**Kick-off: propeller-driven air car kit**

We need a self-assembly kit that shows action and reaction to children of nine and up: a free-rolling four-wheeled car driven by two propellers that blow together, forward or back. We sell it online to schools and parents, and plan 10,000 kits a year. It is a cheap product, so cost matters a great deal.

It joins our construction range and must bolt to it: 4 mm holes on a 10 mm pitch, M3 screws.

What it must do:

- Start by itself on a hard, level indoor floor and cover the first metre within 4 s, in either direction, on fresh cells.
- Run straight; there is no steering.
- Run on 6 V from replaceable household cells, drawing about 2.6 W, and last a 45-minute lesson on one set.
- Let the child start, stop and reverse it from at least 0.9 m away, with hands clear of the blades.
- Stand on a school shelf: at most 160 mm long, 185 mm wide and 260 mm high, whichever way the blades stop.
- Weigh at most 400 g with cells.

A child builds it at a table with hand tools, without glue or soldering. The kit travels unassembled in a plain mailing carton and must survive a 1 m drop. Most returns in this range come from one lost or broken piece, so keep the number of different pieces low and let one spare serve several places.

It has to pass EN 71-1 and EN IEC 62115. Cells must not come out without a tool, and a short circuit must not heat anything a child can touch.

Processes, suppliers and layout are open. Please come back with a layout, the drive sums and an honest list of weak points.

**Design reasoning**

**How little thrust there is**

The drive decides most of this car, so I start there. At 350 g the car weighs 3.4 N. Tyres on a hard floor cost about 1% of that, 0.035 N. A metre in 4 s from rest needs 2 × 1 / 4² = 0.125 m/s², or 0.044 N on 350 g. Small propellers on 2.6 W give tenths of a newton at best, so bearing friction and mass matter more than strength.

Two propellers side by side within 185 mm could each be about 92 mm across. Together they would sweep about as much air as one 126 mm disc, so area does not rule them out. Straight running does: any difference in thrust would act 46 mm off centre and turn a car that has no steering. I put both on one line along the middle, back to back, 126 mm across and 86 mm apart. The rear one works in the front one's stream, which costs thrust but cannot steer the car.

Both propellers have the same right-handed form, with their noses outward. Whichever way the car goes, one runs nose first and the other tail first, so forward and back are nearly equal and one mould serves both. They turn the same way in space, and their reaction of 2 × 1.2 mN m over the 147 mm track shifts only 0.016 N from one side to the other.

**Motors, cells and switch**

Each propeller sits directly on the 2 mm shaft of a size 140 brushed motor with a slow winding: 3.5 ohm and 3.4 mN m per ampere. With 1.7 ohm for cells, fuse and wires, a parallel pair would draw 6 / (1.7 + 3.5 / 2) = 1.7 A at the start, too much for a small slide switch even if it is rated 1 A, so they run in series. The start current is then 6 / (1.7 + 2 × 3.5) = 0.69 A. I estimate 0.44 A running, which is 2.6 W. Torque is then 0.44 × 3.4 less 0.3 of friction, 1.2 mN m against 1.4 rated. At the start it is 2.0 mN m.

I estimate 0.13 N from the pair, after the mast has taken 0.02 N.

Four AAA cells give the 6 V. AA cells would add about 46 g and leave no mass margin. The cells sit in a bought holder under the deck, with a lid that is hooked at one end and screwed at the other. A resettable fuse holds 0.75 A and trips from 1.5 A. A short draws 6 / 1.7 = 3.5 A and trips it; a stall does not, and there the windings limit the current.

A switch on the car would bring fingers to the blades, and a radio costs too much here. A slide switch on a four-core lead does the job. Its middle position cuts both poles, and its outer ones reverse both motors. About 1.05 m of lead hangs free. It leaves through a grommet in the left rail, with a cable tie behind it to take a pull.

**A chassis on the 10 mm grid**

Two channel rails, 100 mm long and 21 mm high, in 1 mm steel, carry the deck on their flanges and the axles in their webs. The axles use the end holes of the middle row, 80 mm apart, so the car is 140 mm long over its 60 mm tyres.

The deck is two perforated plates, 110 × 50 × 1.5 mm in ABS, and a third carries the motors. In 1 mm steel each would weigh 30 g more, and 90 g would put the car at 440 g.

The mast has the same 5 × 11 hole pattern but is 1 mm steel. In 1.5 mm ABS it would bend about 26 times as far. Four identical brackets join it to the deck and the top plate. It puts the shafts 167 mm above the floor and the lower blade tips 62 mm above the deck. A shorter mast would still clear; I keep the height so that hands have room to work on the deck, below blades and guards. Thrust at that height tips the car with 0.13 × 167 = 22 N mm. The weight resists with at least 3.4 × 31 = 105 N mm, since the top plate with its pair of motors is centred 9 mm behind the middle of the wheelbase, and the rest of the car nearer to it.

Each motor lies on the top plate under one cable tie, passed through the outermost hole row. Its face stands 5 mm past the plate's edge, but the weight of motor and propeller falls about 3 mm inside it.

**Wheels that run true**

A wheel turning loosely on a fixed rod, with 0.3 mm of play in an 11 mm hub, could lean 0.8 mm at the tread. I press the wheels on 4 mm rods that turn in 4.3 mm rail holes, with the two rails 111 mm apart over their outer faces. Collars outside the rails leave 0.5 mm of float each. The holes carry about 2.5 N, so oiled friction costs 2.5 × 0.12 × 2/30 = 0.02 N at the tread. Dry, it could reach 0.075 N.

**Making it at 10,000 a year**

Rails, mast and brackets are stamped from DC01 strip and zinc-plated: with 55 holes in every mast, piercing them together beats cutting them one by one. Plates and wheels are moulded in ABS, the tyres in natural rubber. The propellers are polypropylene, which bends rather than snaps in a dropped box, with round tips and edges at least 0.7 mm thick. Axles are cut from wire and chamfered on a header; collars are turned from bar.

A small board, clamped with the cell holder, carries the fuse and three plug sockets, so nothing is soldered at home. Spacers of 5 mm hold board and holder below the deck. The bracket screws end 5.5 mm under the deck plates, which leaves 1.1 mm to the holder; the board's outline steps round them.

**Building order**

Deck plates go on the rails, then the lower brackets, then the cell holder with its board. Mast, upper brackets and top plate follow. Axles pass through the rails, the four holes get a drop of oil, collars are locked, and the wheels are pushed on. Propellers are pressed on at the table with the shaft's far end backed, because the mast would not bear that push. Then the motors are tied down, the wires are woven through the mast, their contacts are clicked into the plugs and these into the board, and the cells go in from below.

**Check against the brief**

- First metre in 4 s: to be tested. (0.13 − 0.055) / 0.385 = 0.19 m/s² gives a little over 3 s without guards, as the turning wheels act like 35 g more. With guards and cover, at 400 g, friction grows to 0.055 × 400 / 350 = 0.063 N, and (0.13 − 0.063) / 0.435 = 0.15 m/s² gives 3.6 s before the guards cost any thrust. The propellers' run-up and the lead's pull come on top and have to be worked out. With dry axle holes the bare car would take about 6 s, and at 400 g friction alone would take 0.11 × 400 / 350 = 0.126 N, so the oil is not optional.
- Straight running: to be tested; both thrust lines are central, but the lead pulls 50 mm off the middle, and its exit must move inward if that steers the car.
- 6 V, 2.6 W: four cells meet the 6 V; the 2.6 W rests on an estimated 0.44 A, which is to be measured.
- 45 minutes: to be tested; I expect about an hour.
- Reach 0.9 m: met, about 1.05 m.
- Size: met without guards, 140 × 165 × 230 mm with a blade upright, lead aside (beside the car it goes past 185 mm, so it needs a place on the deck); the guards may rise 30 mm above the blades.
- Mass: to be weighed with guards and cover; without them the car is at an estimated 350 g, which leaves them 50 g, or about 40 g once the plates and brackets are thicker.
- Range grid: met on each perforated piece, save the rails' 4.3 mm axle holes; the brackets set the top plate's holes 4 mm off the deck's, fore and aft.
- Hand assembly: missed. The wheels may need 50 to 100 N, which is a lot for a nine-year-old, and two contacts swapped in one motor's plug would set the propellers against each other. The lead has two red cores, and these swapped would short the cells through the fuse. Each core needs its own colour, and each plug marks to match. The hubs must grip less: they measure 3.8 mm across their ribs, and a trial must find the size between that and the 4 mm rod that a child's push seats and that still holds the wheel.
- Few different pieces: partly met; one plate serves three places, one bracket four, and one propeller form both ends, but there are still four kinds of screw and three of nut; lock nuts on the deck too would save one. The deck takes the mast's M3 × 8 screws too; a 6 mm screw of its own would make five. Guards and cover add pieces, so one guard form must serve both ends.
- 1 m carton drop: to be tested.
- Cells behind a tool: met by the lid's screw; that the lid stays shut in a drop is to be tested. Short circuit: missed at the holder's own pins and rivets, which lie ahead of the fuse; fused elsewhere, heating to be tested. An insulating cover must close off pins, rivets and the fuse, which gets hot itself once tripped. The cover's shape has to be worked out round the plugs, wires and lid, and its outside must stay cool enough to touch.
- EN 71-1 and EN IEC 62115: missed, as the blades have no guard and a short at the holder's bare pins and rivets is not fused; all else is to be tested. A stalled blade presses with only 2.0 / 63 = 0.03 N at its tip, but a running tip moves at about 22 m/s. This is my main doubt. A fixed guard round each propeller must keep fingers, hair and the lead out. Its gaps and its fixing have to be worked out, within the 40 g or so that both guards share with the cover. At 400 g the first metre needs 0.054 + 0.063 = 0.117 N, so the guards may cost 0.013 N of thrust at most. That is 10% of a thrust I have only estimated: a trial guard must show that it costs no more, and that hair, which slips through gaps too narrow for a finger, is not wound in.
- Cost: not costed; prices for pieces, moulds and packing are needed before release.

Other weak points:

- The start and a stall, at 0.57 to 0.69 A, would exceed the rating of a 0.5 A switch. A reversal at speed draws more: the motors' own 6 − 0.44 × 8.7 = 2.2 V then adds to the cells', and (6 + 2.2) / 8.7 = 0.94 A. The switch is therefore rated 1 A, which leaves only 6% to spare. Fresh cells at 1.6 V use that up, so it needs a higher rating, to be tested on such reversals.
- With the deck held, a push of about 4 N at motor height bends the lower brackets: 140 MPa × 3.3 mm³ / 125 mm. A free car rolls or tips first, but a child may hold it, so the brackets must be thicker: 1.5 mm takes about 8 N.
- A hand leaning on the middle of one deck plate reaches 40 MPa at about 18 N, where ABS starts to yield. The plates need ribs or more thickness: 2 mm takes about 32 N for 2.5 g more each.
- The mast's own frequency is near 20 Hz, lower with guards on top, and every start passes through it, so its joints have lock nuts.
- The lead must be held up; on the floor it can lie in a wheel's path, and it is long enough to reach the blades.

**Blades and rivets still bare in the model**

The model that follows has no guards and no cover yet, and its hubs still grip at 3.8 mm. All three hold up its release, as do the lead's two red cores, the 1 A switch and the thin plates and brackets.

design.py (build123d, millimetres) builds the pieces and their assembly, and ends with product, the parts list, where each made piece names the folder of its shop programs. Part 1 of 2:

FILE: design.py
"""Propeller-driven air car kit: a free-rolling chassis whose two propellers blow together, forward or back."""

import math

from build123d import *


# The kit's grid
PITCH = 10
HOLE = 4  # clears M3
COLUMNS, ROWS = 11, 5  # holes of the plates and of the mast
PLATE_LENGTH, PLATE_WIDTH = COLUMNS * PITCH, ROWS * PITCH
PLATE_THICK, PLATE_CORNER = 1.5, 1.5
SHEET = 1
MAST_CORNER = 3

# Rails and brackets
RAIL_HOLES = 10
RAIL_LENGTH, RAIL_HEIGHT, RAIL_FLANGE = RAIL_HOLES * PITCH, 21, 10.5
RAIL_GAUGE = 5.5  # back of the web to the flange holes
RAIL_BEND, RAIL_CORNER = 0.5, 1.5
AXLE_HOLE = 4.3  # the web's staggered middle row, the axles' plain bearings, each with a drop of light oil
BRACKET_LEG, BRACKET_WIDTH = 12, 10
BRACKET_GAUGE = 6.5  # heel to hole
BRACKET_BEND, BRACKET_CORNER = 1, 2
SCREW_LENGTH = 8  # M3, for deck and mast alike; the mast's joints shake with the propellers and take lock nuts

# Axles and collars
AXLE_D, AXLE_LENGTH, AXLE_CHAMFER = 4, 165, 0.4  # plain rod: a wheel grips anywhere on it
WHEELBASE, TRACK = 8 * PITCH, 147
END_FLOAT = 0.5  # at each collar
COLLAR_D, COLLAR_LENGTH, COLLAR_BORE, COLLAR_CHAMFER = 8, 6, 4.2, 0.3
COLLAR_THREAD, COLLAR_SCREW = 2, 5  # the screw carries a nylon locking patch, which is not drawn
COLLAR_TURN = (120, 185)  # front and rear: where the screws point, from straight up toward the rear

# Wheels and tyres
TYRE_D, TYRE_WIDTH, TYRE_SHOULDER = 60, 10, 1.5
TREAD_WIDTH, TREAD_RIBS, TREAD_GROOVE, TREAD_DEPTH = 7.8, 120, 0.8, 0.4
RIM_D, RIM_WIDTH, RIM_WALL = 51, 9, 1.6
BEAD_D, BEAD_WIDTH = 55, 2  # keys the tyre on the rim
TYRE_STRETCH = 1  # the tyre is moulded this much smaller inside than the rim
SPOKES, SPOKE_THICK, SPOKE_TURN = 5, 1.8, 34
WINDOW_LEAD = ((9, -13), (17, -23), (23.2, -48))  # radius and angle along a window's two edges
WINDOW_TRAIL = ((9, 8), (17, 12), (23.2, 6))
WINDOW_CORNER, WHEEL_FILLET = 0.6, 0.5
HUB_D, HUB_IN, HUB_OUT = 15, 5, 6  # HUB_IN and HUB_OUT from the wheel's middle plane
HUB_WALL, HUB_BOSS = 1.6, 7.6  # cored from the outer side
HUB_BORE, HUB_BORE_CORNER = 4.2, 1.8  # a square bore that clears the rod, with a crush rib along each flat
HUB_GRIP, HUB_RIB_LAND, HUB_RIB_ANGLE = 3.8, 0.1, 60  # across the ribs' lands, which the rod flattens as a hand pushes the wheel on
HUB_SEAT, HUB_MOUTH, LEAD_IN = 6, 5.2, 0.4  # the seat lies behind a round mouth
DRAFT = math.tan(math.radians(1))

# Propellers, right-handed
BLADES, PROP_RADIUS = 3, 63
BLADE_START, BLADE_ROOT, BLADE_TIP = 3.5, 8.6, 16  # where a blade begins, its width there and at the round tip
BLADE_RISE = 1.9  # of the leading edge: 22 degrees at the root, 12 at the tip
BLADE_EDGE, BLADE_CROWN = 0.7, (1, 0.5)  # thickness at the edges; camber at root and tip
BLADE_TRIM = 0.5  # the aerofoil runs this far past the blade's outline
SPINNER_D, SPINNER_LENGTH, SPINNER_DOME, SPINNER_WALL = 12, 6, 2, 1.3
STEM_D, STEM_REACH, SPINNER_CORE = 4.4, 7, 5.5  # the hub is cored from the back round a stem
PROP_BORE, PROP_BORE_DEPTH = 2.1, 8  # for the 2 mm shaft of a 140 motor, which stops on its floor
PROP_RIBS, PROP_RIB, PROP_GRIP = 3, 0.7, 1.8  # crush ribs in the bore: their number, width and inner circle
PROP_TURN = (72, 22)  # front and rear, each seen from its nose

# Motors, size 140, level and in line on the top plate
CAN_D, MOTOR_LENGTH, CAN_WALL, CAN_CORNER = 21, 25, 0.6, 1.2
BOSS_D, BOSS_HEIGHT = 6.2, 1.6
FACE_HOLE, FACE_HOLE_PITCH, FACE_SLOT, FACE_SLOT_PITCH = 2, 12.3, (2.4, 0.9), 16.6
SHAFT_D, SHAFT_OUT = 2, 14
CAP_FLANGE, CAP_SPIGOT, CAP_WALL, CAP_BOSS = 1.5, 2.5, 1.2, (7.5, 2)
CAP_KEY = (2.4, 1.8)  # width and depth of the two notches in the can's rim that clock the end cap
CAN_TAB = (3, 1.6)  # width and reach of the two tabs that are folded over the end cap
BUSH_D, BUSH_LENGTH, BUSH_BORE = 5, 2, 2.04
MAGNET_BORE, MAGNET_SPAN, MAGNET_Z = 14.6, 120, (-16, -3)
POLES, CORE_D, CORE_Z = 3, 13.8, (-14, -5)
CORE_HUB, POLE_NECK, POLE_SHOE, POLE_SLOT = 4.4, 1.8, 0.9, 1.6
COIL_BUILD, COIL_SPAN = 1.4, (2.3, 5.3)
COMMUTATOR_D, COMMUTATOR_Z = 4, (-22.8, -17)
VARISTOR_D, VARISTOR_THICK = 7, 0.6  # a ring on the commutator that quenches the sparks
THRUST_D, THRUST_THICK, SHAFT_FLOAT = 4, 0.5, 0.2
LUG_X, LUG_OUT, LUG_WIDTH, LUG_THICK, LUG_EYE = 7, 3, 2.4, 0.3, 1.3
BRUSH_Z, BRUSH_WIDTH, BRUSH_THICK = -21.5, 1.6, 0.15
MOTOR_FACE, PROP_STANDOFF = 30, 13  # middle of the top plate to a motor's face; from there to the blades
TIE_WIDTH, TIE_THICK, TIE_FOOT, TIE_HEAD, TIE_STUB = 2.5, 1, 18, (4.6, 4.6, 3.6), 1.6

# Supply: four IEC LR03 (AAA) cells in a lidded holder under the deck
CELLS, CELL_D, CELL_LENGTH, CELL_PIP = 4, 10.3, 44.3, (3.7, 1.2)
HOLDER_LENGTH, HOLDER_WIDTH, HOLDER_DEPTH, HOLDER_SIDE, HOLDER_WALL = 52.5, 48.5, 12, 9.4, 1.3
CELL_PITCH, CELL_DROP, TROUGH_D, TROUGH_MOUTH = 11.6, 6.4, 10.8, 9.6
EAR_PITCH = 6 * PITCH
EAR_D, EAR_THICK, EAR_HOLE = 8, 2, 2.7
LID_THICK, LID_HOOK, LID_HOOK_RISE = 1.2, 8, 2.8  # hooked into one end wall and screwed at the other
LID_BOSS, LID_PILOT, LID_HOLE, LID_SCREW = 5, 1.7, 2.4, (2.2, 6.5)
CONTACT_D, CONTACT_THICK, CONTACT_RIVET, RIVET_HEAD = 5, 0.5, 2.4, 3.6
LINKS = ((1, -CELL_PITCH), (-1, 0), (1, CELL_PITCH))  # which end wall, and where along it
HOLDER_PIN, HOLDER_PIN_HOLE = 0.8, 1.1  # the holder's two solder pins
SPRING_D, SPRING_WIRE = 5, 0.5  # the holder's minus springs, 8 long when free, drawn as the cells press them
SPACER_D, SPACER_LENGTH, SPACER_SPIGOT = 6, 5, (3.9, 1.2)  # clears the bracket screws; the spigot centres it in the deck's hole
HOLDER_SCREW = 16  # M2.5; it carries a nylon locking patch, which is not drawn
WASHER_D, WASHER_THICK = 6, 0.5  # bridges the deck's 4 mm hole under each nut

# Junction board between the spacers and the holder: it carries the fuse, and a socket for each motor and for the lead
BOARD_THICK, BOARD_CORNER, BOARD_STEM = 1.6, 1.5, 9
WING_X, WING_WIDTH = (-44, -24), 43  # the part that stands out beside the holder
WIRE_HOLE_X = -4 * PITCH  # in line with a hole of the deck
SOCKET_X, SOCKETS = -36, ((-17, 2), (-8, 2), (13, 4))  # front motor, rear motor, lead: place and number of ways
WAY_PITCH, SOCKET_END, SOCKET_WIDTH, SOCKET_HEIGHT, SOCKET_OFFSET = 2, 1.95, 4.5, 6, 0.55  # JST PH, top entry
SOCKET_WALL, SOCKET_FLOOR, SOCKET_PIN, SOCKET_PIN_HOLE, SOCKET_TAIL = 0.55, 1.5, 0.5, 0.75, 3.4
PLUG_GRIP, PLUG_PLAY, PLUG_KEY, PLUG_BARB = 2, 0.05, 1, 0.35  # the crimped contacts inside are not drawn
FUSE_BODY, FUSE_AT = (3.2, 4.5, 0.8), (-30, 13)  # PTC, size 1812, soldered flat at both ends

# Slide switch and lead
SWITCH_FRAME, SWITCH_EARS, SWITCH_EAR_HOLE = (19.5, 5.8, 0.6), 15, 2.6
SWITCH_BODY, SWITCH_WALL = (11.5, 5.8, 6), 0.6
SWITCH_NOTCH, SWITCH_TAB = 5, (1.8, 1.2)  # the base shows in a notch between the four tabs that are folded over it
KNOB, KNOB_OUT, THROW = 3, 4, 2
SWITCH_LUG_PITCH, SWITCH_POLE_PITCH = 3, 2.6  # two rows of three lugs
SWITCH_LUG, SWITCH_LUG_EYE = 1.6, 1
BRIDGE = (4.6, 1.6, 0.3)  # one for each pole: joins its middle lug to either outer one
SLIDER_PLAY = 0.1
SWITCH_AT, SWITCH_TURN = (-118, 3), 25
WIRE, LINK_WIRE = 1, 0.6  # 0.14 mm2, PVC; the sleeved links across the switch
GROMMET_D, GROMMET_BORE, GROMMET_LIP = 6, 2.6, 1  # keeps the lead off the left rail's punched edge
GROMMET_Y = 2.5 * PITCH
COIL_AT, COIL_RADII, COIL_TURN, COIL_LOOPS = (-117, 45), (21, 14), 65, 8

# Heights and places that follow
AXLE_Z = TYRE_D / 2
RAIL_X = (COLUMNS - 1) * PITCH / 2  # the flange holes
RAIL_TOP, RAIL_BOTTOM = AXLE_Z + RAIL_HEIGHT / 2, AXLE_Z - RAIL_HEIGHT / 2
DECK_Z = RAIL_TOP + PLATE_THICK
BRACKET_X = (ROWS - 1) * PITCH / 2
MAST_Y = BRACKET_GAUGE - PITCH / 2  # its front face
MAST_MID = DECK_Z + BRACKET_GAUGE + (COLUMNS - 1) * PITCH / 2
TOP_Y = MAST_Y + SHEET + BRACKET_GAUGE
TOP_UNDER = DECK_Z + 2 * BRACKET_GAUGE + (COLUMNS - 1) * PITCH
TOP_Z = TOP_UNDER + PLATE_THICK
MOTOR_Z = TOP_Z + CAN_D / 2
HOLDER_Y, HOLDER_Z = PITCH / 2, RAIL_TOP - SPACER_LENGTH - BOARD_THICK
HOLDER_ROOM = HOLDER_LENGTH - 2 * HOLDER_WALL
SPRING_LENGTH = HOLDER_ROOM - CELL_LENGTH - 2 * CONTACT_THICK
HOLDER_PIN_X, HOLDER_PIN_Y = -(HOLDER_LENGTH + LUG_THICK) / 2, (CELLS - 1) * CELL_PITCH / 2
LID_SCREW_AT = ((HOLDER_LENGTH + LID_BOSS - HOLDER_WALL) / 2, CELL_PITCH)
COLLAR_X = RAIL_X + RAIL_GAUGE + END_FLOAT + COLLAR_LENGTH / 2
FRONT_BUSH_Z = BOSS_HEIGHT - CAN_WALL - BUSH_LENGTH
REAR_BUSH_Z = -MOTOR_LENGTH + CAP_WALL - BUSH_LENGTH
LOW = (Align.CENTER, Align.CENTER, Align.MIN)
HIGH = (Align.CENTER, Align.CENTER, Align.MAX)


def polar(radius, angle):
    return radius * math.cos(math.radians(angle)), radius * math.sin(math.radians(angle))


def make_plate():
    with BuildPart() as plate:
        with BuildSketch():
            RectangleRounded(PLATE_LENGTH, PLATE_WIDTH, PLATE_CORNER)
            with GridLocations(PITCH, PITCH, COLUMNS, ROWS):
                Circle(HOLE / 2, mode=Mode.SUBTRACT)
        extrude(amount=PLATE_THICK)
    return plate.part


def make_mast():
    with BuildPart() as mast:
        with BuildSketch():
            RectangleRounded(PLATE_WIDTH, PLATE_LENGTH, MAST_CORNER)
            with GridLocations(PITCH, PITCH, ROWS, COLUMNS):
                Circle(HOLE / 2, mode=Mode.SUBTRACT)
        extrude(amount=SHEET)
    return mast.part


def make_rail():
    """A channel along y: the back of the web on z = 0, the flanges up."""
    with BuildPart() as rail:
        with BuildSketch(Plane.XZ):
            with Locations((0, RAIL_FLANGE)):
                RectangleRounded(RAIL_HEIGHT, 2 * RAIL_FLANGE, RAIL_BEND + SHEET)
                RectangleRounded(RAIL_HEIGHT - 2 * SHEET, 2 * (RAIL_FLANGE - SHEET), RAIL_BEND, mode=Mode.SUBTRACT)
        extrude(amount=RAIL_LENGTH / 2, both=True)
        split(bisect_by=Plane.XY.offset(RAIL_FLANGE), keep=Keep.BOTTOM)
        fillet(rail.edges().filter_by(Axis.X).group_by(Axis.Z)[-1], RAIL_CORNER)
        with BuildSketch():
            with GridLocations(PITCH, PITCH, 2, RAIL_HOLES):
                Circle(HOLE / 2)
            with GridLocations(PITCH, PITCH, 1, RAIL_HOLES - 1):
                Circle(AXLE_HOLE / 2)
        extrude(amount=SHEET, mode=Mode.SUBTRACT)
        with BuildSketch(Plane.YZ):
            with Locations((0, RAIL_GAUGE)), GridLocations(PITCH, PITCH, RAIL_HOLES, 1):
                Circle(HOLE / 2)
        extrude(amount=RAIL_HEIGHT, both=True, mode=Mode.SUBTRACT)
    return rail.part


def make_bracket():
    """The heel along x, the foot toward -y, the other leg up."""
    with BuildPart() as bracket:
        with BuildSketch(Plane.YZ) as angle:
            Rectangle(BRACKET_LEG, SHEET, align=(Align.MAX, Align.MIN))
            Rectangle(SHEET, BRACKET_LEG, align=(Align.MAX, Align.MIN))
            fillet(angle.vertices().sort_by_distance((-SHEET, SHEET, 0))[0], BRACKET_BEND)
            fillet(angle.vertices().sort_by_distance((0, 0, 0))[0], BRACKET_BEND + SHEET)
        extrude(amount=BRACKET_WIDTH / 2, both=True)
        toes = bracket.edges().filter_by(Axis.Z).group_by(Axis.Y)[0] + bracket.edges().filter_by(Axis.Y).group_by(Axis.Z)[-1]
        fillet(toes, BRACKET_CORNER)
        with Locations((0, -BRACKET_GAUGE, 0), Location((0, 0, BRACKET_GAUGE), (90, 0, 0))):
            Cylinder(HOLE / 2, 2 * SHEET, mode=Mode.SUBTRACT)
    return bracket.part


def make_axle():
    with BuildPart() as axle:
        Cylinder(AXLE_D / 2, AXLE_LENGTH)
        chamfer(axle.edges().filter_by(GeomType.CIRCLE), AXLE_CHAMFER)
    return axle.part


def make_collar():
    with BuildPart() as collar:
        Cylinder(COLLAR_D / 2, COLLAR_LENGTH)
        Hole(COLLAR_BORE / 2)
        chamfer(collar.edges().filter_by(GeomType.CIRCLE), COLLAR_CHAMFER)
        with BuildSketch(Plane.YZ):
            Circle(COLLAR_THREAD / 2)
        extrude(amount=COLLAR_D, mode=Mode.SUBTRACT)
    return collar.part


def make_wheel():
    """The outer side is +z; the spokes lie flush with the rim's outer edge."""
    rim, edge, bead = RIM_D / 2, RIM_WIDTH / 2, BEAD_WIDTH / 2
    web, inside, hub = edge - SPOKE_THICK, RIM_D / 2 - RIM_WALL, HUB_D / 2
    floor, boss = HUB_WALL - HUB_IN, HUB_BOSS / 2
    rim_draft, core_draft = DRAFT * (edge - bead), DRAFT * (HUB_OUT - floor)
    roots = [(hub, web), (inside, web), (rim, -bead), (rim, bead), (hub, edge), (hub - HUB_WALL - core_draft, floor), (boss + core_draft, floor)]
    with BuildPart() as wheel:
        with BuildSketch(Plane.XZ) as section:
            Polygon((0, -HUB_IN), (hub - DRAFT * (HUB_IN + web), -HUB_IN), *roots[:2], (inside + DRAFT * (edge + web), -edge), (rim - rim_draft, -edge),
                    roots[2], (BEAD_D / 2, -bead), (BEAD_D / 2, bead), roots[3], (rim - rim_draft, edge), roots[4], (hub - LEAD_IN, HUB_OUT),
                    (hub - HUB_WALL, HUB_OUT), *roots[5:], (boss, HUB_OUT), (0, HUB_OUT), align=None)
            fillet([section.vertices().sort_by_distance((*root, 0))[0] for root in roots], WHEEL_FILLET)
        revolve(axis=Axis.Z)
        with BuildSketch() as windows:
            for k in range(SPOKES):
                lead, trail = ([polar(r, a + k * 360 / SPOKES) for r, a in side] for side in (WINDOW_LEAD, WINDOW_TRAIL))
                with BuildLine():
                    ThreePointArc(*lead)
                    RadiusArc(lead[-1], trail[-1], -WINDOW_LEAD[-1][0])
                    ThreePointArc(*trail)
                    Line(trail[0], lead[0])
                make_face()
            fillet(windows.vertices(), WINDOW_CORNER)
        extrude(amount=HUB_OUT, mode=Mode.SUBTRACT)
        with BuildSketch(Plane.XY.offset(HUB_OUT)):
            RectangleRounded(HUB_BORE, HUB_BORE, HUB_BORE_CORNER)
            with PolarLocations(HUB_GRIP / 2, 4):
                land, (depth, flare) = HUB_RIB_LAND / 2, polar(HUB_BORE - HUB_GRIP, HUB_RIB_ANGLE / 2)
                Polygon((0, -land), (depth, -land - flare), (depth, land + flare), (0, land), align=None, mode=Mode.SUBTRACT)
        extrude(amount=-HUB_OUT - HUB_IN, mode=Mode.SUBTRACT)
        with BuildSketch(Plane.XZ):
            mouth, seat = HUB_MOUTH / 2, HUB_OUT - HUB_SEAT
            Polygon((0, -HUB_IN), (mouth + DRAFT * (HUB_IN + seat), -HUB_IN), (mouth, seat), (0, seat + mouth), align=None)
        revolve(axis=Axis.Z, mode=Mode.SUBTRACT)
    return wheel.part


def make_tyre():
    outside, side = TYRE_D / 2, TYRE_WIDTH / 2
    seat, groove = (RIM_D - TYRE_STRETCH) / 2, (BEAD_D - TYRE_STRETCH) / 2
    with BuildPart() as tyre:
        with BuildSketch(Plane.XZ):
            with BuildLine():
                bevel = Polyline((outside, 0), (outside, TREAD_WIDTH / 2), (outside - 1.25 * TREAD_DEPTH, TREAD_WIDTH / 2 + 1.5 * TREAD_DEPTH))
                shoulder = TangentArc(bevel @ 1, (outside - TYRE_SHOULDER, side), tangent=bevel % 1)
                Polyline(shoulder @ 1, (seat, side), (seat, BEAD_WIDTH / 2 + WHEEL_FILLET), (seat + WHEEL_FILLET, BEAD_WIDTH / 2),
                         (groove, BEAD_WIDTH / 2), (groove, 0))
                mirror(about=Plane.XZ)
            make_face()
        revolve(axis=Axis.Z)
        with BuildSketch():
            with PolarLocations(outside, TREAD_RIBS, start_angle=180 / TREAD_RIBS):
                Polygon((-TREAD_DEPTH, 0), (TREAD_DEPTH / 2, -0.75 * TREAD_GROOVE), (TREAD_DEPTH / 2, 0.75 * TREAD_GROOVE), align=None)
        extrude(amount=TYRE_WIDTH, both=True, mode=Mode.SUBTRACT)
    return tyre.part


def blade_half_width(x):
    """Half the width of a blade's straight taper, at the radius x."""
    return (BLADE_ROOT + (BLADE_TIP - BLADE_ROOT) * (x - BLADE_START) / (PROP_RADIUS - BLADE_TIP / 2 - BLADE_START)) / 2


def make_blade():
    """One blade along +x: a flat back and a cambered face, the leading edge toward +y and +z."""
    with BuildPart() as blade:
        for x, crown in zip((BLADE_START, PROP_RADIUS + BLADE_TRIM), BLADE_CROWN):
            half = blade_half_width(x) + BLADE_TRIM
            with BuildSketch(Plane.YZ.offset(x)):
                with BuildLine():
                    back = Polyline((-half, -BLADE_RISE + BLADE_EDGE / 2), (-half, -BLADE_RISE - BLADE_EDGE / 2),
                                    (half, BLADE_RISE - BLADE_EDGE / 2), (half, BLADE_RISE + BLADE_EDGE / 2))
                    ThreePointArc(back @ 1, (0, BLADE_EDGE / 2 + crown), back @ 0)
                make_face()
        loft(ruled=True)
        tip = PROP_RADIUS - BLADE_TIP / 2
        with BuildSketch():
            with BuildLine():
                taper = Polyline((tip, -BLADE_TIP / 2), (0, -blade_half_width(0)), (0, blade_half_width(0)), (tip, BLADE_TIP / 2))
                ThreePointArc(taper @ 1, (PROP_RADIUS, 0), taper @ 0)
            make_face()
        extrude(amount=SPINNER_LENGTH, both=True, mode=Mode.INTERSECT)
    return blade.part


def make_propeller():
    """The nose toward +z, the blades about z = 0."""
    radius, half, stem, bore = SPINNER_D / 2, SPINNER_LENGTH / 2, STEM_D / 2, PROP_BORE / 2
    end, room = radius - DRAFT * half, radius - SPINNER_WALL
    blade = make_blade()
    with BuildPart() as propeller:
        with BuildSketch(Plane.XZ):
            with BuildLine():
                side = Polyline((0, half + SPINNER_DOME), (0, -STEM_REACH), (stem - DRAFT * (STEM_REACH - half), -STEM_REACH),
                                (stem, -half), (end, -half), (radius, 0), (end, half))
                TangentArc(side @ 0, side @ 1, tangent=(1, 0))
            make_face()
        revolve(axis=Axis.Z)
        with PolarLocations(0, BLADES):
            add(blade)
        with BuildSketch(Plane.XZ):  # the cored back and the bore's mouth
            Polygon((stem, -half), (room, -half), (room - DRAFT * SPINNER_CORE, SPINNER_CORE - half),
                    (stem + DRAFT * SPINNER_CORE, SPINNER_CORE - half), align=None)
            Polygon((0, -STEM_REACH), (bore + LEAD_IN, -STEM_REACH), (0, bore + LEAD_IN - STEM_REACH), align=None)
        revolve(axis=Axis.Z, mode=Mode.SUBTRACT)
        with BuildSketch(Plane.XY.offset(-STEM_REACH)):
            Circle(bore)
            with PolarLocations((PROP_GRIP + PROP_RIB) / 2, PROP_RIBS):
                Circle(PROP_RIB / 2, mode=Mode.SUBTRACT)
        extrude(amount=PROP_BORE_DEPTH, mode=Mode.SUBTRACT)
    return propeller.part


def make_sleeve(outside, bore, length):
    with BuildPart() as sleeve:
        Cylinder(outside / 2, length, align=LOW)
        Hole(bore / 2)
    return sleeve.part


def make_motor_can():
    """Like all the motor's parts: the front face on z = 0, the shaft toward +z."""
    with BuildPart() as can:
        Cylinder(CAN_D / 2, MOTOR_LENGTH - CAP_FLANGE, align=HIGH)
        fillet(can.edges().sort_by(Axis.Z)[-1], CAN_CORNER)
        Cylinder(BOSS_D / 2, BOSS_HEIGHT, align=LOW)
        with Locations((0, 0, -CAN_WALL)):
            Cylinder(CAN_D / 2 - CAN_WALL, MOTOR_LENGTH, align=HIGH, mode=Mode.SUBTRACT)
        with Locations((0, 0, FRONT_BUSH_Z)):
            Cylinder(BUSH_D / 2, BUSH_LENGTH, align=LOW, mode=Mode.SUBTRACT)
        Hole(THRUST_D / 2)
        with BuildSketch():
            with GridLocations(FACE_HOLE_PITCH, 0, 2, 1):
                Circle(FACE_HOLE / 2)
            with GridLocations(0, FACE_SLOT_PITCH, 1, 2):
                Rectangle(*FACE_SLOT)
        extrude(amount=-CAN_WALL, mode=Mode.SUBTRACT)
        with Locations((0, 0, CAP_FLANGE - MOTOR_LENGTH)):
            Box(CAP_KEY[0], CAN_D, CAP_KEY[1], align=LOW, mode=Mode.SUBTRACT)
        with BuildSketch(Plane.XY.offset(CAP_FLANGE - MOTOR_LENGTH)):  # the folded tabs
            Circle(CAN_D / 2)
            Circle(CAN_D / 2 - CAN_TAB[1], mode=Mode.SUBTRACT)
            Rectangle(CAN_D, CAN_TAB[0], mode=Mode.INTERSECT)
        extrude(amount=-CAN_WALL)
    return can.part


def make_motor_cap():
    with BuildPart() as cap:
        with Locations((0, 0, -MOTOR_LENGTH)):
            Cylinder(CAN_D / 2, CAP_FLANGE, align=LOW)
            Cylinder(CAN_D / 2 - CAN_WALL, CAP_FLANGE + CAP_SPIGOT, align=LOW)
            Cylinder(CAP_BOSS[0] / 2, CAP_BOSS[1], align=HIGH)
        with BuildSketch(Plane.XY.offset(CAP_FLANGE - MOTOR_LENGTH)):
            Circle(CAN_D / 2)
            Rectangle(CAP_KEY[0], CAN_D, mode=Mode.INTERSECT)
        extrude(amount=CAP_KEY[1])
        with BuildSketch(Plane.XY.offset(-MOTOR_LENGTH)):
            Rectangle(CAN_D, CAN_TAB[0])
            Circle(CAN_D / 2 - CAN_TAB[1], mode=Mode.SUBTRACT)
        extrude(amount=CAP_FLANGE, mode=Mode.SUBTRACT)
        with Locations((0, 0, CAP_WALL - MOTOR_LENGTH)):
            Cylinder(CAN_D / 2 - CAN_WALL - CAP_WALL, MOTOR_LENGTH, align=LOW, mode=Mode.SUBTRACT)
            Cylinder(BUSH_D / 2, BUSH_LENGTH, align=HIGH, mode=Mode.SUBTRACT)
        Hole(THRUST_D / 2, depth=2 * MOTOR_LENGTH)
        with Locations((0, 0, -MOTOR_LENGTH)), GridLocations(2 * LUG_X, 0, 2, 1):
            Box(LUG_THICK, LUG_WIDTH, CAP_WALL, align=LOW, mode=Mode.SUBTRACT)
    return cap.part


def make_motor_magnet():
    outside = CAN_D / 2 - CAN_WALL
    with BuildPart() as magnet:
        with BuildSketch(Plane.XZ):
            with Locations((MAGNET_BORE / 2, MAGNET_Z[0])):
                Rectangle(outside - MAGNET_BORE / 2, MAGNET_Z[1] - MAGNET_Z[0], align=Align.MIN)
        revolve(axis=Axis.Z, revolution_arc=MAGNET_SPAN)
    return magnet.part


def make_motor_brush():
    """A solder lug through the end cap, with the leaf that lies on the commutator."""
    tip, top = -MOTOR_LENGTH - LUG_OUT, BRUSH_Z + BRUSH_WIDTH / 2
    with BuildPart() as brush:
        with BuildSketch(Plane.YZ.offset(LUG_X)):
            with Locations((0, tip)):
                Rectangle(LUG_WIDTH, top - tip, align=(Align.CENTER, Align.MIN))
            with Locations((0, tip + LUG_WIDTH / 2)):
                Circle(LUG_EYE / 2, mode=Mode.SUBTRACT)
        extrude(amount=LUG_THICK / 2, both=True)
        with Locations((LUG_X, 0, BRUSH_Z)):
            Box(LUG_THICK, COMMUTATOR_D / 2, BRUSH_WIDTH, align=(Align.CENTER, Align.MIN, Align.CENTER))
        with Locations((LUG_X + LUG_THICK / 2, COMMUTATOR_D / 2, BRUSH_Z)):
            Box(LUG_X + COMMUTATOR_D / 2, BRUSH_THICK, BRUSH_WIDTH, align=(Align.MAX, Align.MIN, Align.CENTER))
    return brush.part


def make_motor_shaft():
    with BuildPart() as shaft:
        with Locations((0, 0, SHAFT_OUT)):
            Cylinder(SHAFT_D / 2, SHAFT_OUT + MOTOR_LENGTH + CAP_BOSS[1], align=HIGH)
        chamfer(shaft.edges().filter_by(GeomType.CIRCLE), SHAFT_D / 10)
    return shaft.part


def make_motor_core():
    with BuildPart() as core:
        with BuildSketch(Plane.XY.offset(CORE_Z[0])):
            Circle(CORE_D / 2)
            Circle(CORE_D / 2 - POLE_SHOE, mode=Mode.SUBTRACT)
            with PolarLocations(CORE_D / 2, POLES, start_angle=180 / POLES):
                Rectangle(4 * POLE_SHOE, POLE_SLOT, mode=Mode.SUBTRACT)
            with PolarLocations(0, POLES):
                Rectangle((CORE_D - POLE_SHOE) / 2, POLE_NECK, align=(Align.MIN, Align.CENTER))
            Circle(CORE_HUB / 2)
            Circle(SHAFT_D / 2, mode=Mode.SUBTRACT)
        extrude(amount=CORE_Z[1] - CORE_Z[0])
    return core.part


def make_motor_coil():
    stack = CORE_Z[1] - CORE_Z[0]
    with BuildPart() as coil:
        with BuildSketch(Plane.YZ.offset(COIL_SPAN[0])):
            with Locations((0, sum(CORE_Z) / 2)):
                RectangleRounded(POLE_NECK + 2 * COIL_BUILD, stack + 2 * COIL_BUILD, COIL_BUILD)
                Rectangle(POLE_NECK, stack, mode=Mode.SUBTRACT)
        extrude(amount=COIL_SPAN[1] - COIL_SPAN[0])
    return coil.part


def make_motor_commutator():
    length = COMMUTATOR_Z[1] - COMMUTATOR_Z[0]
    with BuildPart() as commutator:
        with BuildSketch(Plane.XY.offset(COMMUTATOR_Z[0])):
            Circle(COMMUTATOR_D / 2)
            Circle(SHAFT_D / 2, mode=Mode.SUBTRACT)
            with PolarLocations(COMMUTATOR_D / 2, POLES):
                Rectangle(2 * LUG_THICK, LUG_THICK, mode=Mode.SUBTRACT)
        extrude(amount=length)
    return commutator.part


def make_cable_tie():
    """Drawn tight round a can on the z axis and the plate under it, the head toward +y and the tail cut short."""
    radius, under = CAN_D / 2, -CAN_D / 2 - PLATE_THICK
    lean = math.degrees(math.atan2(radius - TIE_FOOT / 2, -under))
    with BuildPart() as tie:
        with BuildSketch() as loop:
            for grow, mode in ((TIE_THICK, Mode.ADD), (0, Mode.SUBTRACT)):
                x, y = polar(radius + grow, -lean)
                foot = TIE_FOOT / 2 + grow * (1 - math.radians(lean))
                with BuildLine():
                    FilletPolyline((x, y), (foot, under - grow), (-foot, under - grow), (-x, y), radius=TIE_THICK / 2 + grow)
                    ThreePointArc((-x, y), (0, radius + grow), (x, y))
                make_face(mode=mode)
        extrude(amount=TIE_WIDTH / 2, both=True)
        with Locations(Location((0, radius, 0), (-90, 0, 0))):
            Box(*TIE_HEAD, align=LOW)
            Box(TIE_THICK, TIE_WIDTH, TIE_HEAD[2] + TIE_STUB, align=LOW)
    return tie.part


def make_cell_holder():
    """The floor's back on z = 0, the cells below it along x."""
    with BuildPart() as holder:
        Box(HOLDER_LENGTH, HOLDER_WIDTH, HOLDER_DEPTH, align=HIGH)
        with BuildSketch():
            SlotCenterToCenter(EAR_PITCH, EAR_D)
            with GridLocations(EAR_PITCH, 0, 2, 1):
                Circle(EAR_HOLE / 2, mode=Mode.SUBTRACT)
        extrude(amount=-EAR_THICK)
        with Locations(LID_SCREW_AT):
            Cylinder(LID_BOSS / 2, HOLDER_DEPTH, align=HIGH)
            Box(LID_BOSS / 2, LID_BOSS, HOLDER_DEPTH, align=(Align.MAX, Align.CENTER, Align.MAX))
            Hole(LID_PILOT / 2)
        with BuildSketch(Plane.YZ):
            with Locations((0, (CELL_D - TROUGH_D) / 2 - CELL_DROP)), GridLocations(CELL_PITCH, 0, CELLS, 1):
                Circle(TROUGH_D / 2)
                Rectangle(TROUGH_MOUTH, HOLDER_DEPTH, align=(Align.CENTER, Align.MAX))
            with Locations((0, -HOLDER_SIDE)):
                Rectangle(HOLDER_WIDTH - 2 * HOLDER_WALL, HOLDER_DEPTH, align=(Align.CENTER, Align.MAX))
        extrude(amount=HOLDER_ROOM / 2, both=True, mode=Mode.SUBTRACT)
        with BuildSketch(Plane.YZ):
            with Locations((0, -CELL_DROP)), GridLocations(CELL_PITCH, 0, CELLS, 1):
                Circle(CONTACT_RIVET / 2)
        extrude(amount=HOLDER_LENGTH, both=True, mode=Mode.SUBTRACT)
        with Locations(*[((HOLDER_ROOM - CONTACT_THICK) / 2 * end, y, CONTACT_D / 2 - CELL_DROP) for end, y in LINKS]):  # the links' seats
            Box(CONTACT_THICK, CELL_PITCH, HOLDER_DEPTH, align=HIGH, mode=Mode.SUBTRACT)
        with Locations((-HOLDER_LENGTH / 2, 0, LID_HOOK_RISE - HOLDER_DEPTH)):  # the slot for the lid's hook
            Box(2 * HOLDER_WALL, LID_HOOK, LID_THICK, align=HIGH, mode=Mode.SUBTRACT)
    return holder.part


def make_holder_lid():
    """Its inner face on z = 0, the hook toward -x."""
    end = -HOLDER_LENGTH / 2
    with BuildPart() as lid:
        with BuildSketch():
            Rectangle(HOLDER_LENGTH, HOLDER_WIDTH)
            with Locations(LID_SCREW_AT):
                Circle(LID_BOSS / 2)
                Rectangle(LID_BOSS / 2, LID_BOSS, align=(Align.MAX, Align.CENTER))
                Circle(LID_HOLE / 2, mode=Mode.SUBTRACT)
        extrude(amount=-LID_THICK)
        with BuildSketch(Plane.XZ):
            Polygon((end, -LID_THICK), (end, LID_HOOK_RISE - LID_THICK), (end + HOLDER_WALL, LID_HOOK_RISE - LID_THICK), (end + HOLDER_WALL, LID_HOOK_RISE),
                    (end - LID_THICK, LID_HOOK_RISE), (end - LID_THICK, -LID_THICK), align=None)
        extrude(amount=LID_HOOK / 2, both=True)
    return lid.part


def make_holder_terminal():
    """A contact on the inside of an end wall (z = 0), riveted through it to a solder pin that runs toward -x through the board."""
    with BuildPart() as terminal:
        Cylinder(CONTACT_D / 2, CONTACT_THICK, align=LOW)
        Cylinder(CONTACT_RIVET / 2, HOLDER_WALL, align=HIGH)
        with Locations((0, 0, -HOLDER_WALL)):
            Cylinder(RIVET_HEAD / 2, LUG_THICK, align=HIGH)
            Box(CELL_DROP + SOCKET_TAIL, HOLDER_PIN, LUG_THICK, align=(Align.MAX, Align.CENTER, Align.MAX))
    return terminal.part


def make_holder_link():
    """Puts two cells in series; riveted through an end wall."""
    with BuildPart() as link:
        with BuildSketch():
            SlotCenterToCenter(CELL_PITCH, CONTACT_D, rotation=90)
        extrude(amount=CONTACT_THICK)
        with GridLocations(0, CELL_PITCH, 1, 2):
            Cylinder(CONTACT_RIVET / 2, HOLDER_WALL, align=HIGH)
            with Locations((0, 0, -HOLDER_WALL)):
                Cylinder(RIVET_HEAD / 2, LUG_THICK, align=HIGH)
    return link.part


def make_cell():
    with BuildPart() as cell:
        Cylinder(CELL_D / 2, CELL_LENGTH - CELL_PIP[1], align=LOW)
        chamfer(cell.edges().filter_by(GeomType.CIRCLE), LEAD_IN)
        Cylinder(CELL_PIP[0] / 2, CELL_LENGTH, align=LOW)
    return cell.part


def make_spacer():
    with BuildPart() as spacer:
        Cylinder(SPACER_D / 2, SPACER_LENGTH, align=HIGH)
        Cylinder(SPACER_SPIGOT[0] / 2, SPACER_SPIGOT[1], align=LOW)
        chamfer(spacer.edges().sort_by(Axis.Z)[-1], LEAD_IN)
        Hole(EAR_HOLE / 2)
    return spacer.part


def make_board():
    """The bare board, its parts' side toward +z: a stem across both holder screws, and a wing for the sockets."""
    with BuildPart() as board:
        with BuildSketch() as outline:
            Rectangle(EAR_PITCH + BOARD_STEM, BOARD_STEM)
            with Locations((sum(WING_X) / 2, 0)):
                Rectangle(WING_X[1] - WING_X[0], WING_WIDTH)
            fillet(outline.vertices(), BOARD_CORNER)
        extrude(amount=BOARD_THICK)
        with GridLocations(EAR_PITCH, 0, 2, 1):
            Hole(EAR_HOLE / 2)
        with Locations((WIRE_HOLE_X, 0)):
            Hole(HOLE / 2)
        with Locations((HOLDER_PIN_X, 0)), GridLocations(0, 2 * HOLDER_PIN_Y, 1, 2):
            Hole(HOLDER_PIN_HOLE / 2)
        for y, ways in SOCKETS:
            with Locations((SOCKET_X, y)), GridLocations(0, WAY_PITCH, 1, ways):
                Hole(SOCKET_PIN_HOLE / 2)
    return board.part


def make_fuse():
    with BuildPart() as fuse:
        Box(*FUSE_BODY, align=LOW)
    return fuse.part


def socket_length(ways):
    return (ways - 1) * WAY_PITCH + 2 * SOCKET_END


def make_socket(ways):
    """Stands on z = 0, its pins along x; a slot in one wall keys the plug, and a window in each end takes its barb."""
    length = socket_length(ways)
    with BuildPart() as socket:
        with Locations((0, -SOCKET_OFFSET, 0)):
            Box(length, SOCKET_WIDTH, SOCKET_HEIGHT, align=LOW)
        with Locations((0, -SOCKET_OFFSET, SOCKET_FLOOR)):
            Box(length - 2 * SOCKET_WALL, SOCKET_WIDTH - 2 * SOCKET_WALL, SOCKET_HEIGHT, align=LOW, mode=Mode.SUBTRACT)
            Box(PLUG_KEY + 2 * PLUG_PLAY, SOCKET_WIDTH, SOCKET_HEIGHT, align=(Align.CENTER, Align.MIN, Align.MIN), mode=Mode.SUBTRACT)
        with Locations((0, -SOCKET_OFFSET, SOCKET_HEIGHT / 2)):
            Box(length, PLUG_KEY + 2 * PLUG_PLAY, 2 * (PLUG_BARB + PLUG_PLAY), mode=Mode.SUBTRACT)
        with Locations((0, 0, -SOCKET_TAIL)), GridLocations(WAY_PITCH, 0, ways, 1):
            Box(SOCKET_PIN, SOCKET_PIN, SOCKET_TAIL + SOCKET_HEIGHT - SOCKET_FLOOR, align=LOW)
    return socket.part


def make_plug(ways):
    """Drawn where it sits in its socket, with a key rib and a barb at each end."""
    length, inset = socket_length(ways), 2 * (SOCKET_WALL + PLUG_PLAY)
    with BuildPart() as plug:
        with Locations((0, -SOCKET_OFFSET, SOCKET_FLOOR)):
            Box(length - inset, SOCKET_WIDTH - inset, SOCKET_HEIGHT - SOCKET_FLOOR, align=LOW)
            chamfer(plug.edges().group_by(Axis.Z)[0], PLUG_BARB)
            Box(PLUG_KEY, SOCKET_WIDTH / 2, SOCKET_HEIGHT - SOCKET_FLOOR, align=(Align.CENTER, Align.MIN, Align.MIN))
        with Locations((0, -SOCKET_OFFSET, SOCKET_HEIGHT)):
            Box(length, SOCKET_WIDTH, PLUG_GRIP, align=LOW)
        with Locations(Location((0, -SOCKET_OFFSET, SOCKET_HEIGHT / 2), (90, 0, 0))), GridLocations(length - inset, 0, 2, 1):
            Cylinder(PLUG_BARB, PLUG_KEY)
        with GridLocations(WAY_PITCH, 0, ways, 1):
            Box(SOCKET_PIN, SOCKET_PIN, SOCKET_HEIGHT, align=LOW, mode=Mode.SUBTRACT)
        with Locations((0, 0, SOCKET_HEIGHT - SOCKET_FLOOR)), GridLocations(WAY_PITCH, 0, ways, 1):
            Cylinder(WIRE / 2, SOCKET_HEIGHT, align=LOW, mode=Mode.SUBTRACT)
    return plug.part


def make_switch_case():
    """The frame's face on z = 0, the knob toward +z, the throw along x."""
    with BuildPart() as case:
        with BuildSketch():
            RectangleRounded(*SWITCH_FRAME[:2], SWITCH_WALL)
            with GridLocations(SWITCH_EARS, 0, 2, 1):
                Circle(SWITCH_EAR_HOLE / 2, mode=Mode.SUBTRACT)
        extrude(amount=-SWITCH_FRAME[2])
        Box(*SWITCH_BODY, align=HIGH)
        with Locations((0, 0, -SWITCH_WALL)):
            Box(*(size - 2 * SWITCH_WALL for size in SWITCH_BODY[:2]), SWITCH_BODY[2], align=HIGH, mode=Mode.SUBTRACT)
        Box(KNOB + 2 * THROW, KNOB + 2 * SLIDER_PLAY, SWITCH_WALL, align=HIGH, mode=Mode.SUBTRACT)
        with Locations((0, 0, -SWITCH_BODY[2])):
            Box(SWITCH_NOTCH, SWITCH_BODY[1], SWITCH_WALL, align=LOW, mode=Mode.SUBTRACT)
            with GridLocations(SWITCH_BODY[0] - SWITCH_TAB[0], SWITCH_BODY[1] - SWITCH_TAB[1], 2, 2):
                Box(*SWITCH_TAB, SWITCH_WALL, align=HIGH)
    return case.part


def make_switch_base():
    """The insulating plate that closes the case and carries the lugs."""
    with BuildPart() as base:
        with BuildSketch(Plane.XY.offset(-SWITCH_BODY[2])):
            Rectangle(*(size - 2 * SWITCH_WALL for size in SWITCH_BODY[:2]))
            Rectangle(SWITCH_NOTCH, SWITCH_BODY[1])
            with GridLocations(SWITCH_LUG_PITCH, SWITCH_POLE_PITCH, 3, 2):
                Rectangle(LUG_THICK, SWITCH_LUG, mode=Mode.SUBTRACT)
        extrude(amount=SWITCH_WALL)
    return base.part


def make_switch_slider():
    room = [size - 2 * SWITCH_WALL for size in SWITCH_BODY]
    with BuildPart() as slider:
        with Locations((0, 0, -SWITCH_BODY[2] / 2)):
            Box(room[0] - 2 * THROW, room[1] - SLIDER_PLAY, room[2] - SLIDER_PLAY)
            Box(KNOB, KNOB, SWITCH_BODY[2] / 2 + KNOB_OUT, align=LOW)
        chamfer(slider.edges().group_by(Axis.Z)[-1], LEAD_IN)
        with Locations((0, 0, SWITCH_WALL - SWITCH_BODY[2])), GridLocations(0, SWITCH_POLE_PITCH, 1, 2):
            Box(*BRIDGE, align=LOW, mode=Mode.SUBTRACT)
    return slider.part


def make_switch_bridge():
    with BuildPart() as bridge:
        with Locations((0, 0, SWITCH_WALL - SWITCH_BODY[2])):
            Box(*BRIDGE, align=LOW)
    return bridge.part


def make_switch_lug():
    tip = -SWITCH_BODY[2] - LUG_OUT
    with BuildPart() as lug:
        with BuildSketch(Plane.YZ):
            with Locations((0, tip)):
                Rectangle(SWITCH_LUG, LUG_OUT + SWITCH_WALL, align=(Align.CENTER, Align.MIN))
            with Locations((0, tip + LUG_WIDTH / 2)):
                Circle(SWITCH_LUG_EYE / 2, mode=Mode.SUBTRACT)
        extrude(amount=LUG_THICK / 2, both=True)
    return lug.part


def make_grommet():
    with BuildPart() as grommet:
        Cylinder(GROMMET_D / 2, SHEET + 2 * GROMMET_LIP)
        chamfer(grommet.edges().filter_by(GeomType.CIRCLE), GROMMET_LIP / 2)
        Cylinder(GROMMET_D / 2, SHEET, mode=Mode.SUBTRACT)
        Cylinder(HOLE / 2, SHEET)
        Hole(GROMMET_BORE / 2)
    return grommet.part


def make_lead_tie():
    """Drawn tight round the lead's four cores; a pull on the lead seats it on the grommet."""
    with BuildPart() as tie:
        Cylinder(GROMMET_BORE / 2 + TIE_THICK, TIE_WIDTH)
        with Locations(Location((GROMMET_BORE / 2, 0, 0), (0, 90, 0))):
            Box(*TIE_HEAD, align=LOW)
            Box(TIE_WIDTH, TIE_THICK, TIE_HEAD[2] + TIE_STUB, align=LOW)
        Hole(GROMMET_BORE / 2)
    return tie.part


def make_screw(thread, length, head, height):
    """ISO 7045 pan head with a cross recess."""
    with BuildPart() as screw:
        with BuildSketch(Plane.XZ):
            with BuildLine():
                shank = Polyline((0.29 * head, height), (0, height), (0, -length), (0.38 * thread, -length), (thread / 2, 0.12 * thread - length),
                                 (thread / 2, 0), (head / 2, 0), (head / 2, 0.42 * height))
                ThreePointArc(shank @ 1, (0.43 * head, 0.78 * height), shank @ 0)
            make_face()
        revolve(axis=Axis.Z)
        with Locations((0, 0, height)), PolarLocations(0, 2, angular_range=180):
            Box(thread, thread / 4, height / 2, align=HIGH, mode=Mode.SUBTRACT)
    return screw.part


def make_tapping_screw(thread, length):
    """ISO 7049 pan head with a cross recess and a cone point."""
    with BuildPart() as screw:
        add(make_screw(thread, length - 0.8 * thread, 1.9 * thread, 0.83 * thread))
        with Locations((0, 0, -length)):
            Cone(0.1 * thread, thread / 2, 0.8 * thread, align=LOW)
        Cylinder(thread / 2, length - 0.8 * thread, align=HIGH)
    return screw.part


def make_nut(thread, flats, height, collar=0):
    """ISO 4032; with a collar for the nylon ring, ISO 10511."""
    with BuildPart() as nut:
        with BuildSketch():
            RegularPolygon(flats / 2, 6, major_radius=False)
        extrude(amount=height)
        with BuildSketch(Plane.XZ):
            Polygon((thread / 2, 0), (flats / 2, 0), (0.6 * flats, 0.06 * flats), (0.6 * flats, height - 0.06 * flats),
                    (flats / 2, height), (thread / 2, height), align=None)
        revolve(axis=Axis.Z, mode=Mode.INTERSECT)
        if collar:
            with Locations((0, 0, height)):
                Cone(0.47 * flats, 0.4 * flats, collar, align=LOW)
            Hole(thread / 2)
    return nut.part


def copies(name, *numbers):
    return [f"{name}-{n}" for n in numbers]


def wire(colour, *points, d=WIRE):
    """An insulated wire through the points; a point with a second triple keeps that direction."""
    places = [Vector(*p[:3]) for p in points]
    through = []
    for k, point in enumerate(points):
        before, after = places[max(k - 1, 0)], places[min(k + 1, len(places) - 1)]
        way = Vector(*point[3:]) if len(point) > 3 else after - before
        through.append(["chassis", [round(v, 2) for v in places[k]], [round(v, 3) for v in way.normalized()]])
    return {"d": d, "finish": f"{colour} plastic", "through": through}


def row(k):
    """The height of the mast's hole rows, 0 at the bottom."""
    return DECK_Z + BRACKET_GAUGE + k * PITCH


def coiled(core):
    """One core of the lead (-1.5 to 1.5, from the inside out) through its loose coil on the floor."""
    steps, points = 8, []
    for k in range(COIL_LOOPS * steps + 4):
        loops = k / steps
        spread = core * 1.1 * WIRE + 2 * WIRE * math.sin(1.1 * math.pi * loops)
        angle = 2 * math.pi * loops
        flat = Vector((COIL_RADII[0] + spread) * math.cos(angle), (COIL_RADII[1] + spread) * math.sin(angle))
        spot = flat.rotate(Axis.Z, COIL_TURN) + Vector(*COIL_AT)
        points.append((spot.X, spot.Y, WIRE * (0.7 + 0.8 * loops)))
    return points

if __name__ == "__main__":
    plate, rail, bracket, axle, collar = make_plate(), make_rail(), make_bracket(), make_axle(), make_collar()
    wheel, tyre, propeller = make_wheel(), make_tyre(), make_propeller()
    can, cap, magnet, brush, shaft = make_motor_can(), make_motor_cap(), make_motor_magnet(), make_motor_brush(), make_motor_shaft()
    core, coil, commutator, tie = make_motor_core(), make_motor_coil(), make_motor_commutator(), make_cable_tie()
    bush, thrust = make_sleeve(BUSH_D, BUSH_BORE, BUSH_LENGTH), make_sleeve(THRUST_D, SHAFT_D, THRUST_THICK)
    varistor, washer = make_sleeve(VARISTOR_D, COMMUTATOR_D, VARISTOR_THICK), make_sleeve(WASHER_D, EAR_HOLE, WASHER_THICK)
    spacer, spring = make_spacer(), make_sleeve(SPRING_D, SPRING_D - 2 * SPRING_WIRE, SPRING_LENGTH)
    terminal, link, cell, switch_lug, bridge = make_holder_terminal(), make_holder_link(), make_cell(), make_switch_lug(), make_switch_bridge()
    motor_socket, motor_plug = make_socket(SOCKETS[0][1]), make_plug(SOCKETS[0][1])
    screw, nut, lock_nut = make_screw(3, SCREW_LENGTH, 5.6, 2.4), make_nut(3, 5.5, 2.4), make_nut(3, 5.5, 2.4, collar=1.6)
    holder_screw, holder_nut = make_screw(2.5, HOLDER_SCREW, 5, 2.1), make_nut(2.5, 5, 2)
    collar_screw = make_screw(COLLAR_THREAD, COLLAR_SCREW, 4, 1.6)

    sides = (-1, 1)
    axle_ys = [side * WHEELBASE / 2 for side in sides]
    hubs = [Pos(0, y, AXLE_Z) * Rot(0, 90 * side, 0) for y in axle_ys for side in sides]
    wheels = [hub * Pos(0, 0, TRACK / 2) * Rot(0, 0, SPOKE_TURN) for hub in hubs]
    collars = [Pos(side * COLLAR_X, y, AXLE_Z) * Rot(-turn, 0, 0) * Rot(0, -90, 0) for y, turn in zip(axle_ys, COLLAR_TURN) for side in sides]
    motors = [Pos(0, TOP_Y, MOTOR_Z) * Rot(0, 0, turn) * Rot(90, 0, 0) * Pos(0, 0, MOTOR_FACE) for turn in (0, 180)]
    propellers = [motor * Pos(0, 0, PROP_STANDOFF) * Rot(0, 0, turn) for motor, turn in zip(motors, PROP_TURN)]
    holder = Pos(0, HOLDER_Y, HOLDER_Z)
    lid = holder * Pos(0, 0, -HOLDER_DEPTH)
    ears = [holder * Pos(side * EAR_PITCH / 2, 0, 0) for side in sides]
    # Each trough, from its spring's end wall toward the cell's plus pole
    troughs = [holder * Pos(0, k * CELL_PITCH - HOLDER_PIN_Y, -CELL_DROP) * Rot(0, 90 * sides[k % 2], 0) * Pos(0, 0, -HOLDER_ROOM / 2) for k in range(CELLS)]
    terminals = [holder * Pos(-HOLDER_ROOM / 2, side * HOLDER_PIN_Y, -CELL_DROP) * Rot(0, 90, 0) for side in sides]
    board = holder * Pos(0, 0, BOARD_THICK) * Rot(180, 0, 0)
    sockets = [board * Pos(SOCKET_X, y, BOARD_THICK) * Rot(0, 0, 90) for y, ways in SOCKETS]
    switch = Pos(*SWITCH_AT, SWITCH_FRAME[1] / 2) * Rot(0, 0, SWITCH_TURN) * Rot(90, 0, 0)
    poles = [switch * Pos(0, side * SWITCH_POLE_PITCH / 2, 0) for side in sides]
    grommet = Pos(-RAIL_X, GROMMET_Y, RAIL_BOTTOM + SHEET / 2)
    lead_tie = grommet * Pos(0, 0, SHEET / 2 + GROMMET_LIP + TIE_HEAD[0] / 2)
    # Each M3 screw under its head, and what it clamps: deck on rails, brackets on deck, brackets on mast, top plate on brackets
    deck_rows = [side * (PLATE_WIDTH / 2 + end * (PLATE_WIDTH - PITCH) / 2) for side in sides for end in sides]
    deck_bolts = [(Pos(side * RAIL_X, y, DECK_Z), PLATE_THICK + SHEET) for y in deck_rows for side in sides]
    mast_bolts = [(Pos(side * BRACKET_X, -PITCH / 2, DECK_Z + SHEET), PLATE_THICK + SHEET) for side in sides]
    mast_bolts += [(Pos(side * BRACKET_X, MAST_Y - SHEET, row(0)) * Rot(90, 0, 0), 2 * SHEET) for side in sides]
    mast_bolts += [(Pos(side * BRACKET_X, MAST_Y + 2 * SHEET, row(COLUMNS - 1)) * Rot(-90, 0, 0), 2 * SHEET) for side in sides]
    mast_bolts += [(Pos(side * BRACKET_X, TOP_Y, TOP_Z), PLATE_THICK + SHEET) for side in sides]

    assembly = Compound(children=[
        *[Pos(side * (RAIL_X + RAIL_GAUGE), 0, AXLE_Z) * Rot(0, -90 * side, 0) * rail for side in sides],  # Rail
        *[Pos(0, side * PLATE_WIDTH / 2, RAIL_TOP) * plate for side in sides],  # Plate
        Pos(0, TOP_Y, TOP_UNDER) * plate,  # Plate-3
        Pos(0, MAST_Y, MAST_MID) * Rot(-90, 0, 0) * make_mast(),  # Mast-1
        *[Pos(side * BRACKET_X, MAST_Y, DECK_Z) * bracket for side in sides],  # Bracket
        *[Pos(side * BRACKET_X, MAST_Y + SHEET, TOP_UNDER) * Rot(180, 0, 0) * bracket for side in sides],  # Bracket
        *[place * screw for place, grip in deck_bolts + mast_bolts],  # Screw
        *[place * Pos(0, 0, -grip) * Rot(180, 0, 0) * nut for place, grip in deck_bolts],  # Nut
        *[place * Pos(0, 0, -grip) * Rot(180, 0, 0) * lock_nut for place, grip in mast_bolts],  # Lock nut
        *[Pos(0, y, AXLE_Z) * Rot(0, 90, 0) * axle for y in axle_ys],  # Axle
        *[place * collar for place in collars],  # Collar
        *[place * Rot(0, 90, 0) * Pos(0, 0, AXLE_D / 2 + COLLAR_SCREW) * collar_screw for place in collars],  # Collar screw
        *[place * wheel for place in wheels],  # Wheel
        *[place * Rot(0, 0, -SPOKE_TURN) * tyre for place in wheels],  # Tyre
        *[motor * can for motor in motors],  # Motor can
        *[motor * cap for motor in motors],  # Motor end cap
        *[motor * Rot(0, 0, turn - MAGNET_SPAN / 2) * magnet for motor in motors for turn in (0, 180)],  # Motor magnet
        *[motor * Rot(0, 0, turn) * brush for motor in motors for turn in (0, 180)],  # Motor brush
        *[motor * Pos(0, 0, z) * bush for motor in motors for z in (FRONT_BUSH_Z, REAR_BUSH_Z)],  # Motor bush
        *[motor * shaft for motor in motors],  # Motor shaft
        *[motor * core for motor in motors],  # Motor core
        *[motor * Rot(0, 0, k * 360 / POLES) * coil for motor in motors for k in range(POLES)],  # Motor coil
        *[motor * commutator for motor in motors],  # Motor commutator
        *[motor * Pos(0, 0, COMMUTATOR_Z[1] - VARISTOR_THICK) * varistor for motor in motors],  # Motor varistor
        *[motor * Pos(0, 0, z) * thrust for motor in motors for z in (FRONT_BUSH_Z - SHAFT_FLOAT - THRUST_THICK, COMMUTATOR_Z[0] - THRUST_THICK)],  # Motor thrust washer
        *[motor * Pos(0, 0, 2 * PITCH - MOTOR_FACE) * tie for motor in motors],  # Cable tie
        propellers[0] * propeller,  # Blue propeller-1
        propellers[1] * propeller,  # Pink propeller-1
        holder * make_cell_holder(),  # Cell holder-1
        *[place * terminal for place in terminals],  # Holder terminal
        *[holder * Pos(end * HOLDER_ROOM / 2, y, -CELL_DROP) * Rot(0, -90 * end, 0) * link for end, y in LINKS],  # Holder link
        *[place * Pos(0, 0, CONTACT_THICK) * spring for place in troughs],  # Holder spring
        *[place * Pos(0, 0, CONTACT_THICK + SPRING_LENGTH) * cell for place in troughs],  # Cell
        lid * make_holder_lid(),  # Holder lid-1
        lid * Pos(*LID_SCREW_AT, -LID_THICK) * Rot(180, 0, 0) * make_tapping_screw(*LID_SCREW),  # Lid screw-1
        *[ear * Pos(0, 0, RAIL_TOP - HOLDER_Z) * spacer for ear in ears],  # Spacer
        *[ear * Pos(0, 0, -EAR_THICK) * Rot(180, 0, 0) * holder_screw for ear in ears],  # Holder screw
        *[ear * Pos(0, 0, DECK_Z - HOLDER_Z) * washer for ear in ears],  # Holder washer
        *[ear * Pos(0, 0, DECK_Z + WASHER_THICK - HOLDER_Z) * holder_nut for ear in ears],  # Holder nut
        board * make_board(),  # Board-1
        board * Pos(*FUSE_AT, BOARD_THICK) * make_fuse(),  # Fuse-1
        *[place * motor_socket for place in sockets[:2]],  # Motor socket
        *[place * motor_plug for place in sockets[:2]],  # Motor plug
        sockets[2] * make_socket(SOCKETS[2][1]),  # Lead socket-1
        sockets[2] * make_plug(SOCKETS[2][1]),  # Lead plug-1
        switch * make_switch_case(),  # Switch case-1
        switch * make_switch_base(),  # Switch base-1
        switch * make_switch_slider(),  # Switch slider-1
        *[pole * bridge for pole in poles],  # Switch bridge
        *[pole * Pos(k * SWITCH_LUG_PITCH, 0, 0) * switch_lug for pole in poles for k in (-1, 0, 1)],  # Switch lug
        grommet * make_grommet(),  # Grommet-1
        lead_tie * make_lead_tie(),  # Lead tie-1
    ])

    # Ends of the wires, and the holes that they are woven through
    eye = LUG_OUT - LUG_WIDTH / 2
    front_plus, front_minus, rear_plus, rear_minus = (tuple((motor * Pos(side * LUG_X, 0, -MOTOR_LENGTH - eye)).position) for motor in motors for side in sides)
    front_ways, rear_ways, lead_ways = ([tuple((place * Pos((k - (ways - 1) / 2) * WAY_PITCH, 0, SOCKET_HEIGHT + PLUG_GRIP)).position) for k in range(ways)]
                                        for place, (y, ways) in zip(sockets, SOCKETS))
    lower, upper = ([tuple((pole * Pos(k * SWITCH_LUG_PITCH, 0, -SWITCH_BODY[2] - eye)).position) for k in (-1, 0, 1)] for pole in poles)
    to_lugs = (*polar(1, SWITCH_TURN - 90), 0)
    up, down, pair = (0, 0, 1), (0, 0, -1), 0.55 * WIRE
    top_hole, mast_hole, deck_hole = TOP_UNDER + PLATE_THICK / 2, MAST_Y + SHEET / 2, RAIL_TOP + PLATE_THICK / 2

    def front_weave(side):
        """Down behind the mast, out through its middle column and back in, and through the deck."""
        s = side * pair
        return [(6.5 + s, 6.5, row(7.5)), (3 + s, 7, row(6)), (s, mast_hole, row(5), 0, -1, -0.8), (-2.5, -2.5 - s, row(3)),
                (-s, mast_hole, row(1), 0, 1, -0.8), (-4 - s, 14, row(0.2)), (-PITCH - s, 2.5 * PITCH - pair, deck_hole, -0.2, 0.4, -1)]

    def rear_weave(side):
        """Down behind the mast and out through its left column."""
        s = side * pair
        return [(-3.5 + s, 10, row(7.5)), (-8 + s, 8, row(5)), (-BRACKET_X + s, mast_hole, row(3), -0.2, -1, -0.8), (-23 + s, -1.5, row(2.1))]

    def into_plug(x, y, way):
        """Down beside the board at x, y, and in a half circle up into a way of a plug."""
        start, end = Vector(x, y, way[2]), Vector(way)
        turn = (start + end) / 2 + Vector(down) * (end - start).length / 2
        return [(*start, *down), (*turn, *(end - start)), (*way, *up)]

    def lead(k, lug, stray=0):
        """From way k of the plug along the left rail, through the tie and the grommet, along the floor, round the coil and to a lug of the switch."""
        core, way = k - 1.5, lead_ways[k]
        s = core * 1.1 * WIRE
        seat = polar((GROMMET_BORE - WIRE) / 2, 315 - 90 * k)
        tied, through = (lead_tie * Pos(*seat, TIE_WIDTH)).position, (grommet * Pos(*seat, -GROMMET_LIP)).position
        gathered = (switch * Pos(seat[0], seat[1] + WIRE, -SWITCH_BODY[2] - 4 * LUG_OUT)).position
        out = [(*p[:3], *(-Vector(p[3:]))) for p in into_plug(-43 - 1.1 * WIRE * k, way[1], way)[::-1]]
        return [*out, (-48.5 - s, 2, 32, 0, 1, 0), (-RAIL_X - s, 19, 32, 0, 1, 0), (*tied, *down), (*through, *down), (-51 + s, 38, 10), (-56 + s, 61 + s + stray, 3),
                (-72, 68 + s + stray, WIRE), (-92, 66 + s + stray * 0.7, WIRE), *coiled(-core), (*gathered, *to_lugs), (*lug, *to_lugs)]
